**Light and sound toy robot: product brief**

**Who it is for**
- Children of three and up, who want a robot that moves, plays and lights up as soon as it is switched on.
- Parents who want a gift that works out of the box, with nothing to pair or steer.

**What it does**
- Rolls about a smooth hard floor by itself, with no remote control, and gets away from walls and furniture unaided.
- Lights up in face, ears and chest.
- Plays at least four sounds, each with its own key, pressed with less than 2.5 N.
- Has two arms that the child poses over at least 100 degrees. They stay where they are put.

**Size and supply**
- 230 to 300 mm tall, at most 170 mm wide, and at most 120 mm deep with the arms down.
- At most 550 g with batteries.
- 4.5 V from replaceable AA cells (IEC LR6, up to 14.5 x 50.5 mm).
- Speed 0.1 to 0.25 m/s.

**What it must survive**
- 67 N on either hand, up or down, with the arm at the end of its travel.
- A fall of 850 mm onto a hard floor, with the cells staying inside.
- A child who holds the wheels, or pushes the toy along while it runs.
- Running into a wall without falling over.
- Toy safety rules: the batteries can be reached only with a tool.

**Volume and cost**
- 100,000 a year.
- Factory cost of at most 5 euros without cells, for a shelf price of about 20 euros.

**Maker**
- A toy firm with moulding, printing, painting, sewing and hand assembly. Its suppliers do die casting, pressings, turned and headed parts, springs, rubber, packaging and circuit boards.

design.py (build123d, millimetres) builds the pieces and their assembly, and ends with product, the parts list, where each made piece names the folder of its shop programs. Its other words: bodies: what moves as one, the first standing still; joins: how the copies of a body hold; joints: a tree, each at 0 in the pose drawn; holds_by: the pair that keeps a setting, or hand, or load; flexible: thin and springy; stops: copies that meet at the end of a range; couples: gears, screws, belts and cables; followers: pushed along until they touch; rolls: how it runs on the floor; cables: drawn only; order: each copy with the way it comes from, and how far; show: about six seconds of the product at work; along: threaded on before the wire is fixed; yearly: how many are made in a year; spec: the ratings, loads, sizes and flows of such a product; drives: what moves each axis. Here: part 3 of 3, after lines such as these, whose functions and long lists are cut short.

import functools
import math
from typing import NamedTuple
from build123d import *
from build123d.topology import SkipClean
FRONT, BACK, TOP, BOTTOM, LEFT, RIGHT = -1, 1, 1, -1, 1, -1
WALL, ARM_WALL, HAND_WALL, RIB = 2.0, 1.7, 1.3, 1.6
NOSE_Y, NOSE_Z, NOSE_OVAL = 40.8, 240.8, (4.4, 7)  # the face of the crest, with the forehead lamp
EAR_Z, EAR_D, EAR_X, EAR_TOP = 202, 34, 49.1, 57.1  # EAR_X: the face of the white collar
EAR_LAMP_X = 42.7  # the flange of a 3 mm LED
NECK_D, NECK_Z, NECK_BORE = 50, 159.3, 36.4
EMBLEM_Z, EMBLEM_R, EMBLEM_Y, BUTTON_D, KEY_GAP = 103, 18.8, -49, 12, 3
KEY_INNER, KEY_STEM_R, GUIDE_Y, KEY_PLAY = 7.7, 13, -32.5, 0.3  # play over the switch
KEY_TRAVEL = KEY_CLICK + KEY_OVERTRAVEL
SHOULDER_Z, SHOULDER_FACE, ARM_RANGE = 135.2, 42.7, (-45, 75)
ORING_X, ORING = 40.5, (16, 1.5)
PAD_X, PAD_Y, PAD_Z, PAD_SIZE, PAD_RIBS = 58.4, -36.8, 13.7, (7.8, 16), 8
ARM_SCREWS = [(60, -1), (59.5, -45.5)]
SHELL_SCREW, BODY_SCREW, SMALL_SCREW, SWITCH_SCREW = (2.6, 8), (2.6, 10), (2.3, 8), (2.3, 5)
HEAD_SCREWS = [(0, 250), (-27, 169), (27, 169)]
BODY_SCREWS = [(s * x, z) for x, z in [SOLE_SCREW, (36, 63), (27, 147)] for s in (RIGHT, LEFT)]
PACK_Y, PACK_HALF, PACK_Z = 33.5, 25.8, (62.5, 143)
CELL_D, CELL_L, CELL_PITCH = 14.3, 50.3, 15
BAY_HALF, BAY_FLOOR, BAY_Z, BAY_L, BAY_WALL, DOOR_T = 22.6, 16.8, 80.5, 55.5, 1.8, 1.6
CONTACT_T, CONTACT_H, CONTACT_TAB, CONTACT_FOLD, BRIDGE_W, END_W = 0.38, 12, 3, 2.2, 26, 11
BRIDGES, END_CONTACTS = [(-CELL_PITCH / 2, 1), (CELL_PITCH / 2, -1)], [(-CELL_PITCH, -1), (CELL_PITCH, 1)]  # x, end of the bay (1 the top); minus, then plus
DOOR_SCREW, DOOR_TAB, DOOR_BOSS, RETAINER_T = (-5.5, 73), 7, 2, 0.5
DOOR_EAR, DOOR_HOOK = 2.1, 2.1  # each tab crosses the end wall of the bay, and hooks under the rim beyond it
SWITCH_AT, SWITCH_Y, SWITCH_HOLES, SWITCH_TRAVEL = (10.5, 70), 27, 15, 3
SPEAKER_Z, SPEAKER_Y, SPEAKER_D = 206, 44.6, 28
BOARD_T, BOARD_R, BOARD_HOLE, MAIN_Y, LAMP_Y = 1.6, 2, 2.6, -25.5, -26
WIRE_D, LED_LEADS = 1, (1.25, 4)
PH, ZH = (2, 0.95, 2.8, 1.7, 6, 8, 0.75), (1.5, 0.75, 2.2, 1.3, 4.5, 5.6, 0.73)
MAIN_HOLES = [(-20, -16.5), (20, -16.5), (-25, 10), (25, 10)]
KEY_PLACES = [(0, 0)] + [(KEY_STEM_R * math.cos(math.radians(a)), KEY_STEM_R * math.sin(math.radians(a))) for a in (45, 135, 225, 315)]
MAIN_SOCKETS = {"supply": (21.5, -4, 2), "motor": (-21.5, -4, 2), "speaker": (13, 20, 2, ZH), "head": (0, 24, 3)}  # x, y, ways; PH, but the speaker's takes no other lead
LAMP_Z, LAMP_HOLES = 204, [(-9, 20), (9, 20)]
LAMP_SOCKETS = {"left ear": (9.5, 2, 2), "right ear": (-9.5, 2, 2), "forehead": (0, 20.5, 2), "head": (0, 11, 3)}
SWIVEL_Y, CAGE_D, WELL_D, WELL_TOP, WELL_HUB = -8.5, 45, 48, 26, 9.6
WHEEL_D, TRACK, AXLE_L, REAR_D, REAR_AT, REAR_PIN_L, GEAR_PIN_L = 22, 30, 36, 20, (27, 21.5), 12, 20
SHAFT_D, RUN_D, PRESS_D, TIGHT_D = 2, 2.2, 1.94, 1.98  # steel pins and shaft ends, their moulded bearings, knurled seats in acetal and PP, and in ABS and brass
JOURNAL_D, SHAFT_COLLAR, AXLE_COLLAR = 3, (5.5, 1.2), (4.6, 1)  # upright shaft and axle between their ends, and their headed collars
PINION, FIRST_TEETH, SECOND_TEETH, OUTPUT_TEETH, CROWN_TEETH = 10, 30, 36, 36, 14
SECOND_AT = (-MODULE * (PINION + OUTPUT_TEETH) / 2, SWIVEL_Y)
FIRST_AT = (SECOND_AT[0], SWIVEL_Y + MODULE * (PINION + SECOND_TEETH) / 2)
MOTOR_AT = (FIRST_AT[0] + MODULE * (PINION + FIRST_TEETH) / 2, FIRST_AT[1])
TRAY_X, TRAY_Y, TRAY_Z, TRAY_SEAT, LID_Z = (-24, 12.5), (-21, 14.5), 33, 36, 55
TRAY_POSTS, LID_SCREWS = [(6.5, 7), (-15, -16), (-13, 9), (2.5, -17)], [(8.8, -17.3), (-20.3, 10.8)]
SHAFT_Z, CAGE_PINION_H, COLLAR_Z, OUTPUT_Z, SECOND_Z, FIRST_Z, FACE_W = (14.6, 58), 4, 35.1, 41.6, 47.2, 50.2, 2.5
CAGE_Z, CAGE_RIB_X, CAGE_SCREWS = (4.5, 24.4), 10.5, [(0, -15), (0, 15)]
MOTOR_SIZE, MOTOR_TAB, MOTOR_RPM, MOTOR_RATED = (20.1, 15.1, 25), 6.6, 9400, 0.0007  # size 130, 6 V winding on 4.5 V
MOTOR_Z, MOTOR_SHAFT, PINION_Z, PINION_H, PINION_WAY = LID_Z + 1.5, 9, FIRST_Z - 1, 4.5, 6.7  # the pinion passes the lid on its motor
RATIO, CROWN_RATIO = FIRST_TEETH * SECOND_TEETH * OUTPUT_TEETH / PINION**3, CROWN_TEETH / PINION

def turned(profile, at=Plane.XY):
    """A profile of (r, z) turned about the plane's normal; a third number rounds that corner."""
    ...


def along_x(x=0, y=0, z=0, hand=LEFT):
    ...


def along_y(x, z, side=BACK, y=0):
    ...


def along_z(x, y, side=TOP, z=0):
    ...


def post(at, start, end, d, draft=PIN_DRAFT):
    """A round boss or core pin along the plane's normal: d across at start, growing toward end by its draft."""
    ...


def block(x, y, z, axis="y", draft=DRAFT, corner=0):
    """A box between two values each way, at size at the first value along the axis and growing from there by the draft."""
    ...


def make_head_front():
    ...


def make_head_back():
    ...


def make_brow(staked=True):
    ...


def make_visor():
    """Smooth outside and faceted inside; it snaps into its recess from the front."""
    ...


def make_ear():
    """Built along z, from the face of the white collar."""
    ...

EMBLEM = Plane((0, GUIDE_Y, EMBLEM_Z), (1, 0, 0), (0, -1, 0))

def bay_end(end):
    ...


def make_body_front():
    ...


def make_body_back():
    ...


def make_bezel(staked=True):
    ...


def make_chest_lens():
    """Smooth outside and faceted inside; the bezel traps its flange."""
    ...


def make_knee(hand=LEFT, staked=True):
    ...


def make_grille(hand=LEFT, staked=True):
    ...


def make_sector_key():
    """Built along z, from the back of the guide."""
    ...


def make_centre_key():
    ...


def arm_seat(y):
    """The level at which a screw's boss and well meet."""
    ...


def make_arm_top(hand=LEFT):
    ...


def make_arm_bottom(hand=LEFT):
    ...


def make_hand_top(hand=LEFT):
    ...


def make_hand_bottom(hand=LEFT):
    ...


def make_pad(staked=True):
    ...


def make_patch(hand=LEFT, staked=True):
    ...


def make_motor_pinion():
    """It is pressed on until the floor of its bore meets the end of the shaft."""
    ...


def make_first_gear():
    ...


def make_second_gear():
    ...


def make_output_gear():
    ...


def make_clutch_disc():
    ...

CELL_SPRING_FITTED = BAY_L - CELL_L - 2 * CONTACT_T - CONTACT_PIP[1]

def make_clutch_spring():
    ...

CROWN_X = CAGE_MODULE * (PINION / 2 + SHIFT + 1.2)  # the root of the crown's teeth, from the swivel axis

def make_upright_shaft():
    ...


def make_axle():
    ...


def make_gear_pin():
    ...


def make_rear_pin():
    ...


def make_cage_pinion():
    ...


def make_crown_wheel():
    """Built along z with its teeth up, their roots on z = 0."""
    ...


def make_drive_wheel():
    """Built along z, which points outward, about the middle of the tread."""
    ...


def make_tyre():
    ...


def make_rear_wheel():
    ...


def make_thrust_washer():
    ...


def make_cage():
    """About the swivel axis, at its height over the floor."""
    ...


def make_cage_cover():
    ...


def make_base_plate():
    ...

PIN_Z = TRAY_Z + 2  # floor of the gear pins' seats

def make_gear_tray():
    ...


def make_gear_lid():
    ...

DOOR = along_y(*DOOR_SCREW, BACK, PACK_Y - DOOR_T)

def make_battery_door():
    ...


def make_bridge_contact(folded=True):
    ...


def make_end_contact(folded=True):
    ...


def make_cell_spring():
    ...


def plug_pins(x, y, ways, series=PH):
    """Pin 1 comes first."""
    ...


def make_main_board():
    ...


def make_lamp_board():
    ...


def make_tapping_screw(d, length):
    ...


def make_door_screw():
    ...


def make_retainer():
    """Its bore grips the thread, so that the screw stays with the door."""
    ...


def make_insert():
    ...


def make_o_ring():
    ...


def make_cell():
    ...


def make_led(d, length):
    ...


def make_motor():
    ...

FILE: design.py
def make_motor_shaft():
    return turned([(0, -2.5), (SHAFT_D / 2, -2.5), (SHAFT_D / 2, MOTOR_SHAFT - 0.2), (SHAFT_D / 2 - 0.2, MOTOR_SHAFT), (0, MOTOR_SHAFT)])


def make_suppressor():
    """A disc capacitor whose leads reach the motor's terminals."""
    with BuildPart() as capacitor:
        add(turned([(0, -1), (2.3, -1, 0.8), (2.3, 1, 0.8), (0, 1)], along_y(0, 2.2)))
        add([post(along_x(0, 0, 0.9, hand), 0.5, MOTOR_TAB - 0.2, 0.5, 0) for hand in (LEFT, RIGHT)])
    return capacitor.part


def make_speaker_basket():
    r = SPEAKER_D / 2
    with BuildPart() as basket:
        add(turned([(0, -2.6), (11, -2.6), (r - 2.8, -0.6), (r, -0.6), (r, -1.1), (r - 2.3, -1.1), (11.4, -3.1), (6.75, -3.1), (6.75, -5, 0.5), (0, -5)]))
        with PolarLocations(8.9, 6):
            Hole(1.1)
    return basket.part


def make_speaker_cone():
    r = SPEAKER_D / 2 - 2
    line = [(0, -0.8), (2.5, -1.1), (4.9, -2), (r - 2.8, -0.6), (r - 1.8, -0.4), (r - 0.8, -0.6), (r - 0.02, -0.6)]
    return turned(line + [(u, z + 0.25) for u, z in reversed(line)])


def make_speaker_gasket():
    r = SPEAKER_D / 2
    return turned([(r - 2, 0), (r, 0), (r, -0.6), (r - 2, -0.6)])


def make_speaker_terminals():
    return block((-2.6, 2.6), (-10.7, -7.1), (-3.1, -3.8), "z", 0)


def make_tact_switch():
    with BuildPart() as body:
        add(block((-3, 3), (-3, 3), (0, 3.5), "z", 0))
        add(post(Plane.XY, 2.7 - KEY_TRAVEL, 4, 3.7, 0), mode=Mode.SUBTRACT)
        with Locations((0, -2.25, 0.15), (0, 2.25, 0.15)):
            Box(9, 0.7, 0.3)
    return body.part


def make_tact_button():
    return turned([(0, 2.7), (1.75, 2.7), (1.75, 4.85), (1.6, 5), (0, 5)])


def make_slide_switch():
    """Its plate bears on z = 0; the lever slides along x."""
    with BuildPart() as switch:
        add(block((-9.8, 9.8), (-2.85, 2.85), (0, -0.4), "z", 0, 1.5))
        add(block((-5.2, 5.2), (-2.85, 2.85), (0, -5.4), "z", 0))
        add(block((-1.5 - SWITCH_TRAVEL / 2, 1.5 + SWITCH_TRAVEL / 2), (-1.55, 1.55), (1, -2), "z", 0), mode=Mode.SUBTRACT)
        with Locations((-SWITCH_HOLES / 2, 0), (SWITCH_HOLES / 2, 0)):
            Hole(1.25)
        with Locations((0, 0, -6.9)), GridLocations(SWITCH_TRAVEL, 1, 3, 1):
            Box(0.4, 1.5, 3)
    return switch.part


def make_switch_lever():
    return block((-1.5, 1.5), (-1.5, 1.5), (-2, 8), "z", 0, 0.3)


def make_socket(ways, series=PH):
    """JST PH or ZH, upright; the slot in one wall takes the plug's key."""
    pitch, rim, back, front, high, *_ = series
    half = pitch * ways / 2 + rim
    with BuildPart() as header:
        add(block((-half, half), (-back, front), (0, high), "z", 0))
        add([block((0.5 - half, half - 0.5), (0.5 - back, front - 0.5), (1.6, high + 1), "z", 0), block((1.45 - half, half - 1.45), (0, 2), (1.6, high + 1), "z", 0)], mode=Mode.SUBTRACT)
        with Locations(*[(x, y, -1.7) for x, y in plug_pins(0, 0, ways, series)]):
            Box(0.5, 0.5, 3.4)
    return header.part


def make_plug(ways, series=PH):
    pitch, rim, back, front, high, mated, _ = series
    half = pitch * ways / 2 + rim
    with BuildPart() as plug:
        add(block((0.48 - half, half - 0.48), (0.48 - back, front - 0.48), (1.6, high), "z", 0))
        add([block((-half, half), (-back, front), (high, mated), "z", 0), block((1.55 - half, half - 1.55), (front - 0.7, front), (2, high), "z", 0)])
    return plug.part


# ---- Places


def meshed(at, teeth, mate_at, mate_teeth, mate_angle):
    """The angle at which a gear's teeth stand in the gaps of its mate."""
    line = math.degrees(math.atan2(at[1] - mate_at[1], at[0] - mate_at[0]))
    return line + 180 - 180 / teeth + (line - mate_angle) * mate_teeth / teeth


SECOND_ANGLE = meshed(SECOND_AT, PINION, (0, SWIVEL_Y), OUTPUT_TEETH, 0)
FIRST_ANGLE = meshed(FIRST_AT, PINION, SECOND_AT, SECOND_TEETH, SECOND_ANGLE)
MOTOR_ANGLE = meshed(MOTOR_AT, PINION, FIRST_AT, FIRST_TEETH, FIRST_ANGLE)
SIDES = {LEFT: "Left", RIGHT: "Right"}
SHOULDER, SWIVEL, AXLE_Z = Pos(0, 0, SHOULDER_Z), Pos(0, SWIVEL_Y), WHEEL_D / 2
MAIN = Plane((0, MAIN_Y + BOARD_T, EMBLEM_Z), (1, 0, 0), (0, -1, 0))
LAMP = Plane((0, LAMP_Y + BOARD_T, LAMP_Z), (1, 0, 0), (0, -1, 0))
MOTOR = along_z(*MOTOR_AT, BOTTOM, MOTOR_Z)
SWITCH = Plane((SWITCH_AT[0], SWITCH_Y, SWITCH_AT[1]), (1, 0, 0), (0, 1, 0))
SPEAKER = along_y(0, SPEAKER_Z, BACK, SPEAKER_Y)
EAR_LAMPS = [along_x(hand * EAR_LAMP_X, 0, EAR_Z, hand) for hand in SIDES]
FOREHEAD_LAMP = Plane((0, 7 - NOSE_Y, NOSE_Z), (1, 0, 0), (0, -1, 0))
CELL_PLACES = [(-CELL_PITCH, -1), (0, 1), (CELL_PITCH, -1)]  # x, and the end of the bay with its spring


def behind(board, x, y, *_):
    """A place on the back of a board; a socket's pin 1 lies toward -x, as its pad 1 does."""
    return board.location * Pos(x, y) * Rot(180, 0, 0)


def at_bay_end(x, end, y=BAY_FLOOR, inward=0):
    """A place on the end wall of the bay: z points along the cells, y out of the bay."""
    return Plane((x, y, bay_end(end) - end * inward), (-end, 0, 0), (0, 0, -end)).location


CELL_Y = BAY_FLOOR + CELL_D / 2
PAIR_SOCKETS = [behind(MAIN, *MAIN_SOCKETS[name]) for name in ("supply", "motor")] + [behind(LAMP, *LAMP_SOCKETS[name]) for name in ("left ear", "right ear", "forehead")]
HEAD_SOCKETS = [behind(MAIN, *MAIN_SOCKETS["head"]), behind(LAMP, *LAMP_SOCKETS["head"])]
FINE_SOCKET = behind(MAIN, *MAIN_SOCKETS["speaker"])

if __name__ == "__main__":
    ear, sector_key, pad, o_ring = make_ear(), make_sector_key(), make_pad(), make_o_ring()
    bridge_contact, end_contact, cell_spring, cell = make_bridge_contact(), make_end_contact(), make_cell_spring(), make_cell()
    rear_wheel, rear_pin, drive_wheel, tyre, gear_pin = make_rear_wheel(), make_rear_pin(), make_drive_wheel(), make_tyre(), make_gear_pin()
    shell_screw, body_screw, small_screw, switch_screw = [make_tapping_screw(*size) for size in (SHELL_SCREW, BODY_SCREW, SMALL_SCREW, SWITCH_SCREW)]
    ear_lamp, tact_switch, tact_button = make_led(3, 5.2), make_tact_switch(), make_tact_button()
    pair_socket, pair_plug, head_socket, head_plug = make_socket(2), make_plug(2), make_socket(3), make_plug(3)
    wheels = [along_x(hand * TRACK / 2, SWIVEL_Y, AXLE_Z, hand).location for hand in SIDES]
    rear_wheels = [along_x(hand * REAR_AT[0], REAR_AT[1], REAR_D / 2, hand).location for hand in SIDES]
    keys = [MAIN.location * Pos(x, y, BOARD_T) for x, y in KEY_PLACES]
    assembly = Compound(children=[
        Location() * make_body_front(),  # Body front-1
        Location() * make_body_back(),  # Body back-1
        Location() * make_bezel(),  # Chest bezel-1
        Location() * make_chest_lens(),  # Chest lens-1
        Location() * make_knee(LEFT),  # Left knee plate-1
        Location() * make_knee(RIGHT),  # Right knee plate-1
        Location() * make_grille(LEFT),  # Left foot grille-1
        Location() * make_grille(RIGHT),  # Right foot grille-1
        EMBLEM.location * make_centre_key(),  # Centre key-1
        *[EMBLEM.location * Rot(0, 0, 90 * k) * sector_key for k in range(4)],  # Sector key
        *[along_y(x, z, BACK, WALL).location * body_screw for x, z in BODY_SCREWS],  # Body screw
        Location() * make_head_front(),  # Head front-1
        Location() * make_head_back(),  # Head back-1
        Location() * make_brow(),  # Brow-1
        Location() * make_visor(),  # Visor-1
        *[along_x(hand * EAR_X, 0, EAR_Z, hand).location * ear for hand in SIDES],  # Ear
        *[along_y(x, z, BACK, WALL).location * shell_screw for x, z in HEAD_SCREWS],  # Head screw
        SHOULDER * make_arm_top(LEFT),  # Left arm top-1
        SHOULDER * make_arm_top(RIGHT),  # Right arm top-1
        SHOULDER * make_arm_bottom(LEFT),  # Left arm bottom-1
        SHOULDER * make_arm_bottom(RIGHT),  # Right arm bottom-1
        SHOULDER * make_hand_top(LEFT),  # Left hand top-1
        SHOULDER * make_hand_top(RIGHT),  # Right hand top-1
        SHOULDER * make_hand_bottom(LEFT),  # Left hand bottom-1
        SHOULDER * make_hand_bottom(RIGHT),  # Right hand bottom-1
        SHOULDER * make_patch(LEFT),  # Left shoulder patch-1
        SHOULDER * make_patch(RIGHT),  # Right shoulder patch-1
        *[SHOULDER * Pos(hand * PAD_X, PAD_Y, PAD_Z) * pad for hand in SIDES],  # Forearm pad
        *[along_x(hand * ORING_X, 0, SHOULDER_Z).location * o_ring for hand in SIDES],  # Friction ring
        *[SHOULDER * along_z(hand * x, y, BOTTOM, arm_seat(y) - WALL).location * shell_screw for hand in SIDES for x, y in ARM_SCREWS],  # Arm screw
        Location() * make_base_plate(),  # Base plate-1
        *[at * rear_wheel for at in rear_wheels],  # Rear wheel
        *[at * Pos(0, 0, -REAR_PIN_L / 2) * rear_pin for at in rear_wheels],  # Rear pin
        SWIVEL * make_cage(),  # Cage-1
        SWIVEL * make_cage_cover(),  # Cage cover-1
        *[SWIVEL * along_z(x, y, BOTTOM, CAGE_Z[0] + 0.9).location * small_screw for x, y in CAGE_SCREWS],  # Cage screw
        SWIVEL * Pos(0, 0, CAGE_Z[1]) * make_thrust_washer(),  # Thrust washer-1

        along_x(-AXLE_L / 2, SWIVEL_Y, AXLE_Z).location * make_axle(),  # Axle-1
        along_x(CROWN_X, SWIVEL_Y, AXLE_Z, RIGHT).location * make_crown_wheel(),  # Crown wheel-1
        *[at * drive_wheel for at in wheels],  # Drive wheel
        *[at * tyre for at in wheels],  # Tyre
        SWIVEL * Pos(0, 0, SHAFT_Z[0]) * make_upright_shaft(),  # Upright shaft-1
        SWIVEL * Pos(0, 0, SHAFT_Z[0]) * make_cage_pinion(),  # Cage pinion-1
        SWIVEL * Pos(0, 0, COLLAR_Z + SHAFT_COLLAR[1]) * make_clutch_spring(),  # Clutch spring-1
        SWIVEL * Pos(0, 0, OUTPUT_Z) * make_output_gear(),  # Output gear-1
        SWIVEL * Pos(0, 0, OUTPUT_Z + FACE_W) * make_clutch_disc(),  # Clutch disc-1
        Location((*SECOND_AT, SECOND_Z), SECOND_ANGLE) * make_second_gear(),  # Second gear-1
        Location((*FIRST_AT, FIRST_Z), FIRST_ANGLE) * make_first_gear(),  # First gear-1
        Location((*MOTOR_AT, PINION_Z), MOTOR_ANGLE) * make_motor_pinion(),  # Motor pinion-1
        *[Pos(*at, PIN_Z) * gear_pin for at in (FIRST_AT, SECOND_AT)],  # Gear pin
        Location() * make_gear_tray(),  # Gear tray-1
        Location() * make_gear_lid(),  # Gear lid-1
        *[Pos(x, y, TRAY_SEAT) * small_screw for x, y in TRAY_POSTS],  # Tray screw
        *[Pos(x, y, MOTOR_Z) * small_screw for x, y in LID_SCREWS],  # Lid screw
        MOTOR.location * make_motor(),  # Motor-1
        MOTOR.location * make_motor_shaft(),  # Motor shaft-1
        Pos(*MOTOR_AT, MOTOR_Z + MOTOR_SIZE[2] + 1.6) * make_suppressor(),  # Motor capacitor-1
        Location() * make_battery_door(),  # Battery door-1
        DOOR.offset(-0.6).location * make_door_screw(),  # Door screw-1
        DOOR.offset(-DOOR_BOSS - RETAINER_T).location * make_retainer(),  # Screw retainer-1
        DOOR.offset(-DOOR_BOSS - RETAINER_T).location * make_insert(),  # Door insert-1
        *[at_bay_end(x, end) * bridge_contact for x, end in BRIDGES],  # Bridge contact
        *[at_bay_end(x, end) * end_contact for x, end in END_CONTACTS],  # End contact
        *[at_bay_end(x, end, CELL_Y, CONTACT_T) * cell_spring for x, end in CELL_PLACES],  # Cell spring
        *[at_bay_end(x, end, CELL_Y, CONTACT_T + CELL_SPRING_FITTED) * cell for x, end in CELL_PLACES],  # Cell
        SWITCH.location * make_slide_switch(),  # Power switch-1
        SWITCH.location * Pos(SWITCH_TRAVEL / 2, 0) * make_switch_lever(),  # Switch lever-1
        *[SWITCH.location * along_z(s * SWITCH_HOLES / 2, 0, BOTTOM, -0.4).location * switch_screw for s in SIDES],  # Switch screw
        MAIN.location * make_main_board(),  # Main board-1
        LAMP.location * make_lamp_board(),  # Lamp board-1
        *[behind(board, *at) * small_screw for board, holes in ((MAIN, MAIN_HOLES), (LAMP, LAMP_HOLES)) for at in holes],  # Board screw
        *[at * tact_switch for at in keys],  # Key switch
        *[at * tact_button for at in keys],  # Key switch button
        *[at * pair_socket for at in PAIR_SOCKETS],  # Two-way socket
        *[at * pair_plug for at in PAIR_SOCKETS],  # Two-way plug
        *[at * head_socket for at in HEAD_SOCKETS],  # Three-way socket
        *[at * head_plug for at in HEAD_SOCKETS],  # Three-way plug
        FINE_SOCKET * make_socket(2, ZH),  # Fine-pitch socket-1
        FINE_SOCKET * make_plug(2, ZH),  # Fine-pitch plug-1
        *[at.location * ear_lamp for at in EAR_LAMPS],  # Ear lamp
        FOREHEAD_LAMP.location * make_led(5, 8.6),  # Forehead lamp-1
        SPEAKER.location * make_speaker_basket(),  # Speaker basket-1
        SPEAKER.location * make_speaker_cone(),  # Speaker cone-1
        SPEAKER.location * make_speaker_gasket(),  # Speaker gasket-1
        SPEAKER.location * make_speaker_terminals(),  # Speaker terminals-1
    ])


# ---- Product


def copies(name, *numbers):
    return [f"{name}-{k}" for k in numbers or [1]]


def made(names, material, finish, **more):
    return {name: {"folder": name.lower().replace(" ", "_"), "material": material, "finish": finish, **more} for name in names}


def both(*names):
    return [f"{side} {name}" for name in names for side in SIDES.values()]


def put(names, way=None, travel=40, **more):
    return {"put": [names] if isinstance(names, str) else names, **({"from": way, "travel": travel} if way else {}), **more}


def hinge(name, on, at, axis, **more):
    return {"name": name, "type": "hinge", "on": on, "moves": name, "at": list(at), "axis": axis, **more}


def wire(colour, *points):
    return {"d": WIRE_D, "finish": f"{colour} plastic", "through": [["body", [round(v, 2) for v in point]] for point in points]}


def point(place, x, y, z):
    return tuple((place * Pos(x, y, z)).position)


def plug_end(place, pin, ways, series=PH):
    """The first two points of a wire that leaves a plug."""
    (x, _), (*_, mated, _) = plug_pins(0, 0, ways, series)[pin], series
    return [point(place, x, 0, mated), point(place, x, 0, mated + 3)]


def contact_steps(contact, spring):
    """The spring is soldered round its dimple on the bench, before the contact meets plastic."""
    return {"group": f"sprung {contact}", "steps": [put(contact), put(f"Cell spring-{spring}", DOWN if CELL_PLACES[spring - 1][1] > 0 else UP, 10)]}


def arm_steps(side, k):
    return {"group": f"{side} arm", "steps": [
        put(f"{side} arm top-1"), put([f"{side} shoulder patch-1", f"Forearm pad-{k}"], UP, 15),
        {"group": f"{side} hand", "steps": [put(f"{side} hand bottom-1"), put(f"{side} hand top-1", UP, 15)]}, put(f"@{side} hand", DOWN, 25),
        put(f"{side} arm bottom-1", DOWN, 30), put(copies("Arm screw", 2 * k - 1, 2 * k), DOWN, 30),
        put(f"Friction ring-{k}", in_place="opened")]}  # stretched over lug and flange


UP, DOWN, AHEAD, BEHIND, LEFTWARD, RIGHTWARD = [0, 0, 1], [0, 0, -1], [0, -1, 0], [0, 1, 0], [1, 0, 0], [-1, 0, 0]
WHITE, BLACK, BLUE, NATURAL = "#f1f0f4 plastic", "#101216 plastic", "#2446e6 translucent plastic", "#ecebe0 plastic"
MOTOR_NAME, SPEAKER_NAME = "small brushed DC motor 130, 6 V, 12500 rpm, knurled shaft", "small loudspeaker 28 x 5, 8 ohm, 0.5 W"
TACT_NAME, SWITCH_NAME = "tactile switch 6 x 6 x 5, surface mount, 1.6 N", "slide switch with ears 15 apart, SPDT, 3 mm travel, lever 8, 1 A"
KEYS = ["Centre key-1", *copies("Sector key", 1, 2, 3, 4)]
SPRUNG_CONTACTS = ["End contact-1", "Bridge contact-1", "Bridge contact-2"]
TRIM = ["Chest bezel", *both("knee plate", "foot grille")]
MESH_LOSS, CLUTCH_SLIP = 0.9, 0.045  # efficiency of a mesh; N m at the upright shaft
MOTOR_TOP = MOTOR_Z + MOTOR_SIZE[2] + 3
TAB_Y = BAY_FLOOR - BAY_WALL - 0.05 - CONTACT_T

product = {
    "name": "Light and sound toy robot",
    "yearly": 100000,
    "pieces": {
        **made(["Body front", "Body back", "Head front", "Head back", *both("arm top", "arm bottom"), "Battery door", "Base plate", "Cage cover"], "ABS", WHITE),
        **made(["Brow", *TRIM, *both("shoulder patch"), "Forearm pad"], "ABS", BLACK, set=True),
        **made(["Visor", "Ear", "Chest lens", "Sector key", "Centre key", *both("hand top", "hand bottom")], "ABS", BLUE),  # the clear grade, MABS
        **made(["Gear tray", "Gear lid"], "acetal (POM)", BLACK),
        **made(["Cage", "Motor pinion", "Second gear", "Clutch disc", "Crown wheel"], "acetal (POM)", NATURAL),
        **made(["First gear", "Output gear"], "PA6", NATURAL),
        **made(["Drive wheel", "Rear wheel"], "PP", WHITE),
        **made(["Tyre"], "TPE", "black rubber"),
        **made(["Axle", "Upright shaft", "Rear pin"], "cold-heading steel C10C", "nickel"),
        **made(["Cage pinion"], "brass C360", "brass"),
        **made(["Bridge contact", "End contact"], "brass C260", "nickel", set=True),
        **made(["Cell spring", "Clutch spring"], "spring steel", "nickel"),
        **made(["Main board", "Lamp board"], "FR4", "green"),
        **{name: {"bought": "TAPPING {}x{}".format(*SHELL_SCREW)} for name in ("Head screw", "Arm screw")},
        "Body screw": {"bought": "TAPPING {}x{}".format(*BODY_SCREW)},
        **{name: {"bought": "TAPPING {}x{}".format(*SMALL_SCREW)} for name in ("Cage screw", "Tray screw", "Lid screw", "Board screw")},
        "Switch screw": {"bought": "TAPPING {}x{}".format(*SWITCH_SCREW)},
        "Door screw": {"bought": "ISO7045 M3x6"},
        "Door insert": {"bought": "INSERT M3x4"},
        "Screw retainer": {"bought": "nylon retaining washer for M3, 7 x 0.5", "material": "pa6", "finish": "white plastic", "grams": 0.02},
        "Gear pin": {"bought": f"ISO2338 {SHAFT_D}x{GEAR_PIN_L}"},
        "Thrust washer": {"bought": "NYLON M6"},
        "Friction ring": {"bought": "ORING {}x{}".format(*ORING)},
        "Cell": {"bought": "CELL AA"},
        "Ear lamp": {"bought": "LED 3", "finish": "clear"},
        "Forehead lamp": {"bought": "LED 5", "finish": "clear"},
        "Motor": {"bought": MOTOR_NAME, "material": "steel", "finish": "zinc steel", "grams": 16.6},
        "Motor shaft": {"bought": MOTOR_NAME, "material": "steel", "finish": "steel", "grams": 0.27},
        "Motor capacitor": {"bought": "ceramic disc capacitor 100 nF 50 V", "material": "ceramic, tinned copper leads", "finish": "#c8862a plastic", "grams": 0.1},
        "Speaker basket": {"bought": SPEAKER_NAME, "material": "zinc steel", "finish": "zinc steel", "grams": 5.2},
        "Speaker cone": {"bought": SPEAKER_NAME, "material": "polyester film", "finish": "black", "grams": 0.16, "flexible": True},
        "Speaker gasket": {"bought": SPEAKER_NAME, "material": "grey board", "finish": "grey", "grams": 0.08},
        "Speaker terminals": {"bought": SPEAKER_NAME, "material": "epoxy board with solder pads", "finish": "green", "grams": 0.03},
        "Key switch": {"bought": TACT_NAME, "material": "pa6", "finish": "black plastic", "grams": 0.25},
        "Key switch button": {"bought": TACT_NAME, "material": "pom", "finish": "grey plastic", "grams": 0.034},
        "Power switch": {"bought": SWITCH_NAME, "material": "steel", "finish": "nickel", "grams": 0.9},
        "Switch lever": {"bought": SWITCH_NAME, "material": "pom", "finish": "black plastic", "grams": 0.1},
        "Two-way socket": {"bought": "JST PH socket B2B-PH-K, 2 A", "material": "pa6", "finish": "white plastic", "grams": 0.12},
        "Two-way plug": {"bought": "JST PH plug PHR-2, 2 A", "material": "pa6", "finish": "white plastic", "grams": 0.1},
        "Three-way socket": {"bought": "JST PH socket B3B-PH-K, 2 A", "material": "pa6", "finish": "white plastic", "grams": 0.16},
        "Three-way plug": {"bought": "JST PH plug PHR-3, 2 A", "material": "pa6", "finish": "white plastic", "grams": 0.14},
        "Fine-pitch socket": {"bought": "JST ZH socket B2B-ZR-3.4, 1 A", "material": "pa6", "finish": "white plastic", "grams": 0.06},
        "Fine-pitch plug": {"bought": "JST ZH plug ZHR-2, 1 A", "material": "pa6", "finish": "white plastic", "grams": 0.04},
    },
    "bodies": {
        "body": ["Body front-1"],
        **{f"{side.lower()} arm": [f"{side} {name}-1" for name in ("arm top", "arm bottom", "hand top", "hand bottom", "shoulder patch")]
           + [f"Forearm pad-{k}", f"Friction ring-{k}", *copies("Arm screw", 2 * k - 1, 2 * k)] for k, side in enumerate(SIDES.values(), 1)},
        "cage": ["Cage-1", "Cage cover-1", *copies("Cage screw", 1, 2)],
        "axle": ["Axle-1", "Crown wheel-1", *copies("Drive wheel", 1, 2), *copies("Tyre", 1, 2)],
        # The output gear is loose on the shaft, and turns with it until the clutch slips
        "upright shaft": ["Upright shaft-1", "Cage pinion-1", "Clutch spring-1", "Output gear-1", "Clutch disc-1"],
        "second gear": ["Second gear-1"],
        "first gear": ["First gear-1"],
        "rotor": ["Motor shaft-1", "Motor pinion-1"],
        "left rear wheel": ["Rear wheel-1"],
        "right rear wheel": ["Rear wheel-2"],
        "power switch": ["Switch lever-1"],
        **{f"key {k}": [key] for k, key in enumerate(KEYS, 1)},
        **{f"button {k}": copies("Key switch button", k) for k in range(1, 6)},
    },
    "joins": [
        *[[f"{name}-1", "Body front-1", "stake"] for name in TRIM],
        ["Brow-1", "Head front-1", "stake"], ["Visor-1", "Head front-1", "snap"], ["Forehead lamp-1", "Head front-1", "glue"], ["Speaker gasket-1", "Head back-1", "glue"],
        *[join for k, side in enumerate(SIDES.values(), 1) for join in (
            [f"{side} shoulder patch-1", f"{side} arm top-1", "stake"], [f"Forearm pad-{k}", f"{side} arm top-1", "stake"], [f"{side} hand bottom-1", f"{side} hand top-1", "glue"],
            [f"Rear pin-{k}", "Base plate-1", "press"], [f"Drive wheel-{k}", "Axle-1", "press"],
            [f"Tyre-{k}", f"Drive wheel-{k}", "press"],  # stretched over the rib of the rim
            [f"Bridge contact-{k}", "Body back-1", "stake"], [f"End contact-{k}", "Body back-1", "stake"],  # the tab is folded over
            [f"Three-way plug-{k}", f"Three-way socket-{k}", "press"])],  # a friction lock
        *[join for k, board in enumerate(2 * ["Main board-1"] + 3 * ["Lamp board-1"], 1) for join in ([f"Two-way socket-{k}", board, "solder"], [f"Two-way plug-{k}", f"Two-way socket-{k}", "press"])],
        *[[name, "Upright shaft-1", "press"] for name in ("Cage pinion-1", "Clutch disc-1")],
        ["Crown wheel-1", "Axle-1", "press"], ["Motor pinion-1", "Motor shaft-1", "press"], ["Motor-1", "Gear lid-1", "snap"], ["Motor capacitor-1", "Motor-1", "solder"],
        ["Door insert-1", "Body back-1", "press"],  # melted in
        *[[f"Cell spring-{k}", contact, "solder"] for k, contact in enumerate(SPRUNG_CONTACTS, 1)],
        *[[name, "Main board-1", "solder"] for name in copies("Key switch", 1, 2, 3, 4, 5)], ["Three-way socket-1", "Main board-1", "solder"], ["Three-way socket-2", "Lamp board-1", "solder"],
        ["Fine-pitch socket-1", "Main board-1", "solder"], ["Fine-pitch plug-1", "Fine-pitch socket-1", "press"],
    ],
    "joints": [
        *[hinge(f"{side.lower()} arm", "body", (hand * ORING_X, 0, SHOULDER_Z), LEFTWARD, range=list(ARM_RANGE), holds_by=[f"Friction ring-{k}", "Body front-1"]) for k, (hand, side) in enumerate(SIDES.items(), 1)],
        # The cage swivels on the upright shaft: while it keeps its heading the wheels roll, and when they are held it goes round with the shaft.
        # It also bears in the base plate, by its hub and the thrust washer
        hinge("upright shaft", "body", (0, SWIVEL_Y, OUTPUT_Z), UP),
        hinge("cage", "upright shaft", (0, SWIVEL_Y, WELL_TOP), UP),
        hinge("axle", "cage", (0, SWIVEL_Y, AXLE_Z), LEFTWARD),
        hinge("second gear", "body", (*SECOND_AT, SECOND_Z), UP),
        hinge("first gear", "body", (*FIRST_AT, FIRST_Z), UP),
        hinge("rotor", "body", (*MOTOR_AT, MOTOR_Z), UP),
        *[hinge(f"{side.lower()} rear wheel", "body", (hand * REAR_AT[0], REAR_AT[1], REAR_D / 2), LEFTWARD) for hand, side in SIDES.items()],
        {"name": "power switch", "type": "slide", "on": "body", "moves": "power switch", "at": list(SWITCH.origin), "axis": RIGHTWARD, "range": [0, SWITCH_TRAVEL], "holds_by": ["Switch lever-1", "Power switch-1"]},
        *[{"name": f"{name} {k}", "type": "slide", "on": "body", "moves": f"{name} {k}", "at": [x, y, EMBLEM_Z + z], "axis": BEHIND, "range": [0, stroke]}
          for name, y, stroke in (("key", GUIDE_Y, KEY_PLAY + KEY_TRAVEL), ("button", MAIN_Y - 5, KEY_TRAVEL)) for k, (x, z) in enumerate(KEY_PLACES, 1)],
    ],
    "stops": [
        *[{"joint": f"{side.lower()} arm", "at": angle, "between": [f"{side} arm top-1", shell]} for side in SIDES.values() for angle, shell in zip(ARM_RANGE, ("Body back-1", "Body front-1"))],
        *[{"joint": f"key {k}", "at": KEY_PLAY + KEY_TRAVEL, "between": [key, f"Key switch button-{k}"]} for k, key in enumerate(KEYS, 1)],
    ],
    "couples": [
        {"follows": "axle", "drive": "cage", "ratio": 1 / CROWN_RATIO, "between": ["Crown wheel-1", "Cage pinion-1"]},
        {"follows": "second gear", "drive": "upright shaft", "ratio": -OUTPUT_TEETH / PINION, "between": ["Second gear-1", "Output gear-1"]},
        {"follows": "first gear", "drive": "second gear", "ratio": -SECOND_TEETH / PINION, "between": ["First gear-1", "Second gear-1"]},
        {"follows": "rotor", "drive": "first gear", "ratio": -FIRST_TEETH / PINION, "between": ["Motor pinion-1", "First gear-1"]},
    ],
    "followers": [{"joint": f"button {k}", "between": [f"Key switch button-{k}", key], "toward": -1} for k, key in enumerate(KEYS, 1)],
    "rolls": {"along": AHEAD, "wheels": [["axle", "Tyre-1"], ["axle", "Tyre-2"], ["left rear wheel", "Rear wheel-1"], ["right rear wheel", "Rear wheel-2"]], "driven_by": "axle"},
    # 39 : 1 to the upright shaft and 54 : 1 to the wheels, for 0.2 m/s at most and 0.17 on a hard floor; the clutch limits the peak.
    "drives": [{"joint": "upright shaft", "by": ["Motor-1", "Motor shaft-1"], "rated": round(MOTOR_RATED * RATIO * MESH_LOSS**3, 3), "peak": CLUTCH_SLIP, "speed": round(6 * MOTOR_RPM / RATIO)}],
    # One rail: 4.5 V from three AA cells, 0.35 A running, 0.65 A with the clutch slipping and 0.9 A at the start,
    # through the slide switch (the only stop; drawn off), MOSFET Q4 against reversed cells and a 0.5 A resettable fuse.
    # Motor: MOSFET Q1 with its flyback diode, by the red and black pair from socket J2. No brake, encoder or sensor; the five keys go to inputs of the sound chip.
    # Lamps: 6 LEDs of about 10 mA. MOSFET Q3 switches the visor's and Q2 the others; each gate has a pull-down. Three wires run from socket J3 through the neck
    # to the lamp board, where the ear and forehead lamps plug in.
    # Speaker: bridge amplifier U2, 0.3 W and no direct current, by the yellow pair from the fine-pitch socket J4. That pair hangs out of the neck while the head is closed.
    # Each red wire is on pin 1 of its plug: the plus of the cells, of the motor and of the lamp board, and the anode of each lamp.
    "cables": [
        wire("red", (CELL_PITCH, TAB_Y, bay_end(1) + 1.5), (CELL_PITCH, 11, bay_end(1) - 2), (CELL_PITCH, 10, 110), (CELL_PITCH, 11, 78), (SWITCH_AT[0] + 1, 14.5, SWITCH_AT[1] + 1), point(SWITCH.location, 0, 0, -8.4)),
        wire("red", *plug_end(PAIR_SOCKETS[0], 0, 2), (23, -6, 118), (23, 1, 127), (22, 7, 118), (20, 7, 92), (9, 12, 88), (SWITCH_AT[0] - SWITCH_TRAVEL, 14.3, SWITCH_AT[1] + 4),
             point(SWITCH.location, -SWITCH_TRAVEL, 0, -8.4)),
        wire("black", *plug_end(PAIR_SOCKETS[0], 1, 2), (22, -5, 102), (14, -2, 116), (4, 3, 126), (-8, 8, 116), (-CELL_PITCH, 10.5, 82), (-CELL_PITCH, TAB_Y, bay_end(-1) - 1.5)),
        *[wire(colour, *plug_end(PAIR_SOCKETS[1], pin, 2), (MOTOR_AT[0] - s * MOTOR_TAB - 4, -3, 96), (MOTOR_AT[0] - s * MOTOR_TAB, MOTOR_AT[1], MOTOR_TOP + 4), (MOTOR_AT[0] - s * MOTOR_TAB, MOTOR_AT[1], MOTOR_TOP))
          for pin, (colour, s) in enumerate((("red", 1), ("black", -1)))],
        *[wire(colour, *plug_end(HEAD_SOCKETS[0], pin, 3), (x, -5, 140), (x, 0, NECK_Z), (x, -4, 200), *plug_end(HEAD_SOCKETS[1], pin, 3)[::-1])
          for pin, (colour, (x, _)) in enumerate(zip(("red", "white", "yellow"), plug_pins(0, 0, 3)))],
        *[wire(colour, *plug_end(at, pin, 2), *[point(lamp.location, s * LED_LEADS[0], 0, -z) for z in (12, LED_LEADS[1])])
          for at, lamp in zip(PAIR_SOCKETS[2:], EAR_LAMPS) for pin, (colour, s) in enumerate((("red", -1), ("white", 1)))],
        *[wire(colour, *plug_end(PAIR_SOCKETS[4], pin, 2), (s * 2, -9, 232), *[point(FOREHEAD_LAMP.location, s * LED_LEADS[0], 0, -z) for z in (14, LED_LEADS[1])]) for pin, (colour, s) in enumerate((("red", -1), ("white", 1)))],
        *[wire("yellow", *plug_end(FINE_SOCKET, pin, 2, ZH), (12 - s, -2, 132), (8 - s, 4, 146), (6 - s, 5, NECK_Z), (2 - s, 10, 180), *[point(SPEAKER.location, s * 1.35, -8.9, -z) for z in (12, 3.8)])
          for pin, s in enumerate((1, -1))],
    ],
    "order": [
        put("Body front-1"), put("Chest lens-1", AHEAD, 15), put([f"{name}-1" for name in TRIM], AHEAD, 15), put(KEYS, BEHIND, 55),
        {"group": "main board", "steps": [
            put("Main board-1"), *[put([f"Key switch-{k}", f"Key switch button-{k}"], AHEAD, 10) for k in range(1, 6)], put([*copies("Two-way socket", 1, 2), "Three-way socket-1", "Fine-pitch socket-1"], BEHIND, 10)]},
        put("@main board", BEHIND, 40), put(copies("Board screw", 1, 2, 3, 4), BEHIND, 35),
        {"group": "head", "steps": [
            put("Head front-1"), put("Brow-1", AHEAD, 30), put("Visor-1", AHEAD, 30), put("Forehead lamp-1", BEHIND, 60),
            {"group": "lamp board", "steps": [put("Lamp board-1"), put([*copies("Two-way socket", 3, 4, 5), "Three-way socket-2"], BEHIND, 10)]}, put("@lamp board", BEHIND, 35),
            put([*copies("Board screw", 5, 6), "Three-way plug-2"], BEHIND, 35), put([*copies("Ear lamp", 1, 2), *copies("Ear", 1, 2)], BEHIND, 25), put(copies("Two-way plug", 3, 4, 5), BEHIND, 35),
            {"group": "back of the head", "steps": [put("Head back-1"), put([f"Speaker {name}-1" for name in ("basket", "cone", "gasket", "terminals")], AHEAD, 50)]},
            put("@back of the head", BEHIND, 30), put(copies("Head screw", 1, 2, 3), BEHIND, 50)]},
        put("@head", BEHIND, 60),
        *[step for k, side in enumerate(SIDES.values(), 1) for step in (arm_steps(side, k), put(f"@{side} arm", BEHIND, 90))],
        {"group": "drive", "steps": [
            put("Base plate-1"), put(copies("Rear wheel", 1, 2), DOWN, 25), put("Rear pin-1", LEFTWARD, 15), put("Rear pin-2", RIGHTWARD, 15),
            put("Gear tray-1", UP, 10), put(copies("Tray screw", 1, 2, 3, 4), UP, 30), put(copies("Gear pin", 1, 2), UP, 25),
            # The clutch is pressed together on the bench, with the shaft's collar on the anvil.
            {"group": "clutch", "steps": [put("Upright shaft-1"), *[put(f"{name}-1", UP, 25) for name in ("Clutch spring", "Output gear", "Clutch disc")]]}, put("@clutch", UP, 45),
            # The pinion is pressed into the open cage, with the bare top of the shaft on the anvil.
            {"group": "cage", "steps": [put("Cage-1"), put("Thrust washer-1", UP, 10)]}, put("@cage", DOWN, 35), put("Cage pinion-1", DOWN, 20),
            {"group": "axle", "steps": [
                put("Axle-1"), put("Crown wheel-1", LEFTWARD, 20),
                *[step for k, way in ((1, LEFTWARD), (2, RIGHTWARD)) for step in (
                    {"group": f"wheel {k}", "steps": [put(f"Drive wheel-{k}"), put(f"Tyre-{k}", way, 10)]}, put(f"@wheel {k}", way, 12))]]},
            put("@axle", DOWN, 25), put("Cage cover-1", DOWN, 15), put(copies("Cage screw", 1, 2), DOWN, 12),
            put("Second gear-1", UP, 25), put("First gear-1", UP, 25),
            # The motor takes its pinion first, with the tail of its shaft on the anvil.
            {"group": "lid", "steps": [
                put("Gear lid-1"), {"group": "motor", "steps": [put(["Motor-1", "Motor shaft-1"]), put("Motor pinion-1", DOWN, 10), put("Motor capacitor-1", UP, 10)]}, put("@motor", UP, 40)]},
            put("@lid", UP, 15), put(copies("Lid screw", 1, 2), UP, 12)]},
        put("@drive", BEHIND, 55), put([*copies("Two-way plug", 1, 2), "Three-way plug-1", "Fine-pitch plug-1"], BEHIND, 8),
        {"group": "back", "steps": [
            put("Body back-1"), put(["Door insert-1", "End contact-2"], BEHIND, 25),
            *[step for k, contact in enumerate(SPRUNG_CONTACTS, 1) for step in (contact_steps(contact, k), put(f"@sprung {contact}", BEHIND, 25))],
            put(["Power switch-1", "Switch lever-1"], AHEAD, 40), put(copies("Switch screw", 1, 2), AHEAD, 40)]},
        put("@back", BEHIND, 50), put(copies("Body screw", 1, 2, 3, 4, 5, 6), BEHIND, 45), put(copies("Cell", 1, 2, 3), BEHIND, 25), put("Screw retainer-1", BEHIND, 10),
        put("Battery door-1", turn={"at": [0, PACK_Y, bay_end(1) + DOOR_EAR], "axis": LEFTWARD, "angle": 15}, path=[[0, 1, -4], [0, 15, 0]]), put("Door screw-1", BEHIND, 12),
    ],
    "show": [
        {"move": {"left arm": 70, "right arm": -40}, "seconds": 0.9},
        {"move": {"left arm": -40, "right arm": 60}, "seconds": 0.9},
        {"move": {"power switch": SWITCH_TRAVEL, "key 1": KEY_PLAY + KEY_TRAVEL}, "seconds": 0.3},
        {"light": True, "move": {"key 1": 0}, "seconds": 0.3},
        {"move": {"upright shaft": -900, "cage": 900}, "seconds": 1.2},  # rolls ahead
        {"move": {"upright shaft": -1260}, "seconds": 0.8},  # held up: the cage swings round
        {"move": {"upright shaft": -2160, "cage": 1800}, "seconds": 1.2},
        {"move": {"left arm": 0, "right arm": 0}, "seconds": 0.7},
    ],
    "spec": {"volts": 4.5, "grams": 370, "size": [None, None, 260],
             "loads": [{"on": f"{side} hand top-1", "newtons": 67, "way": way} for side, way in zip(SIDES.values(), (DOWN, UP))]},
}
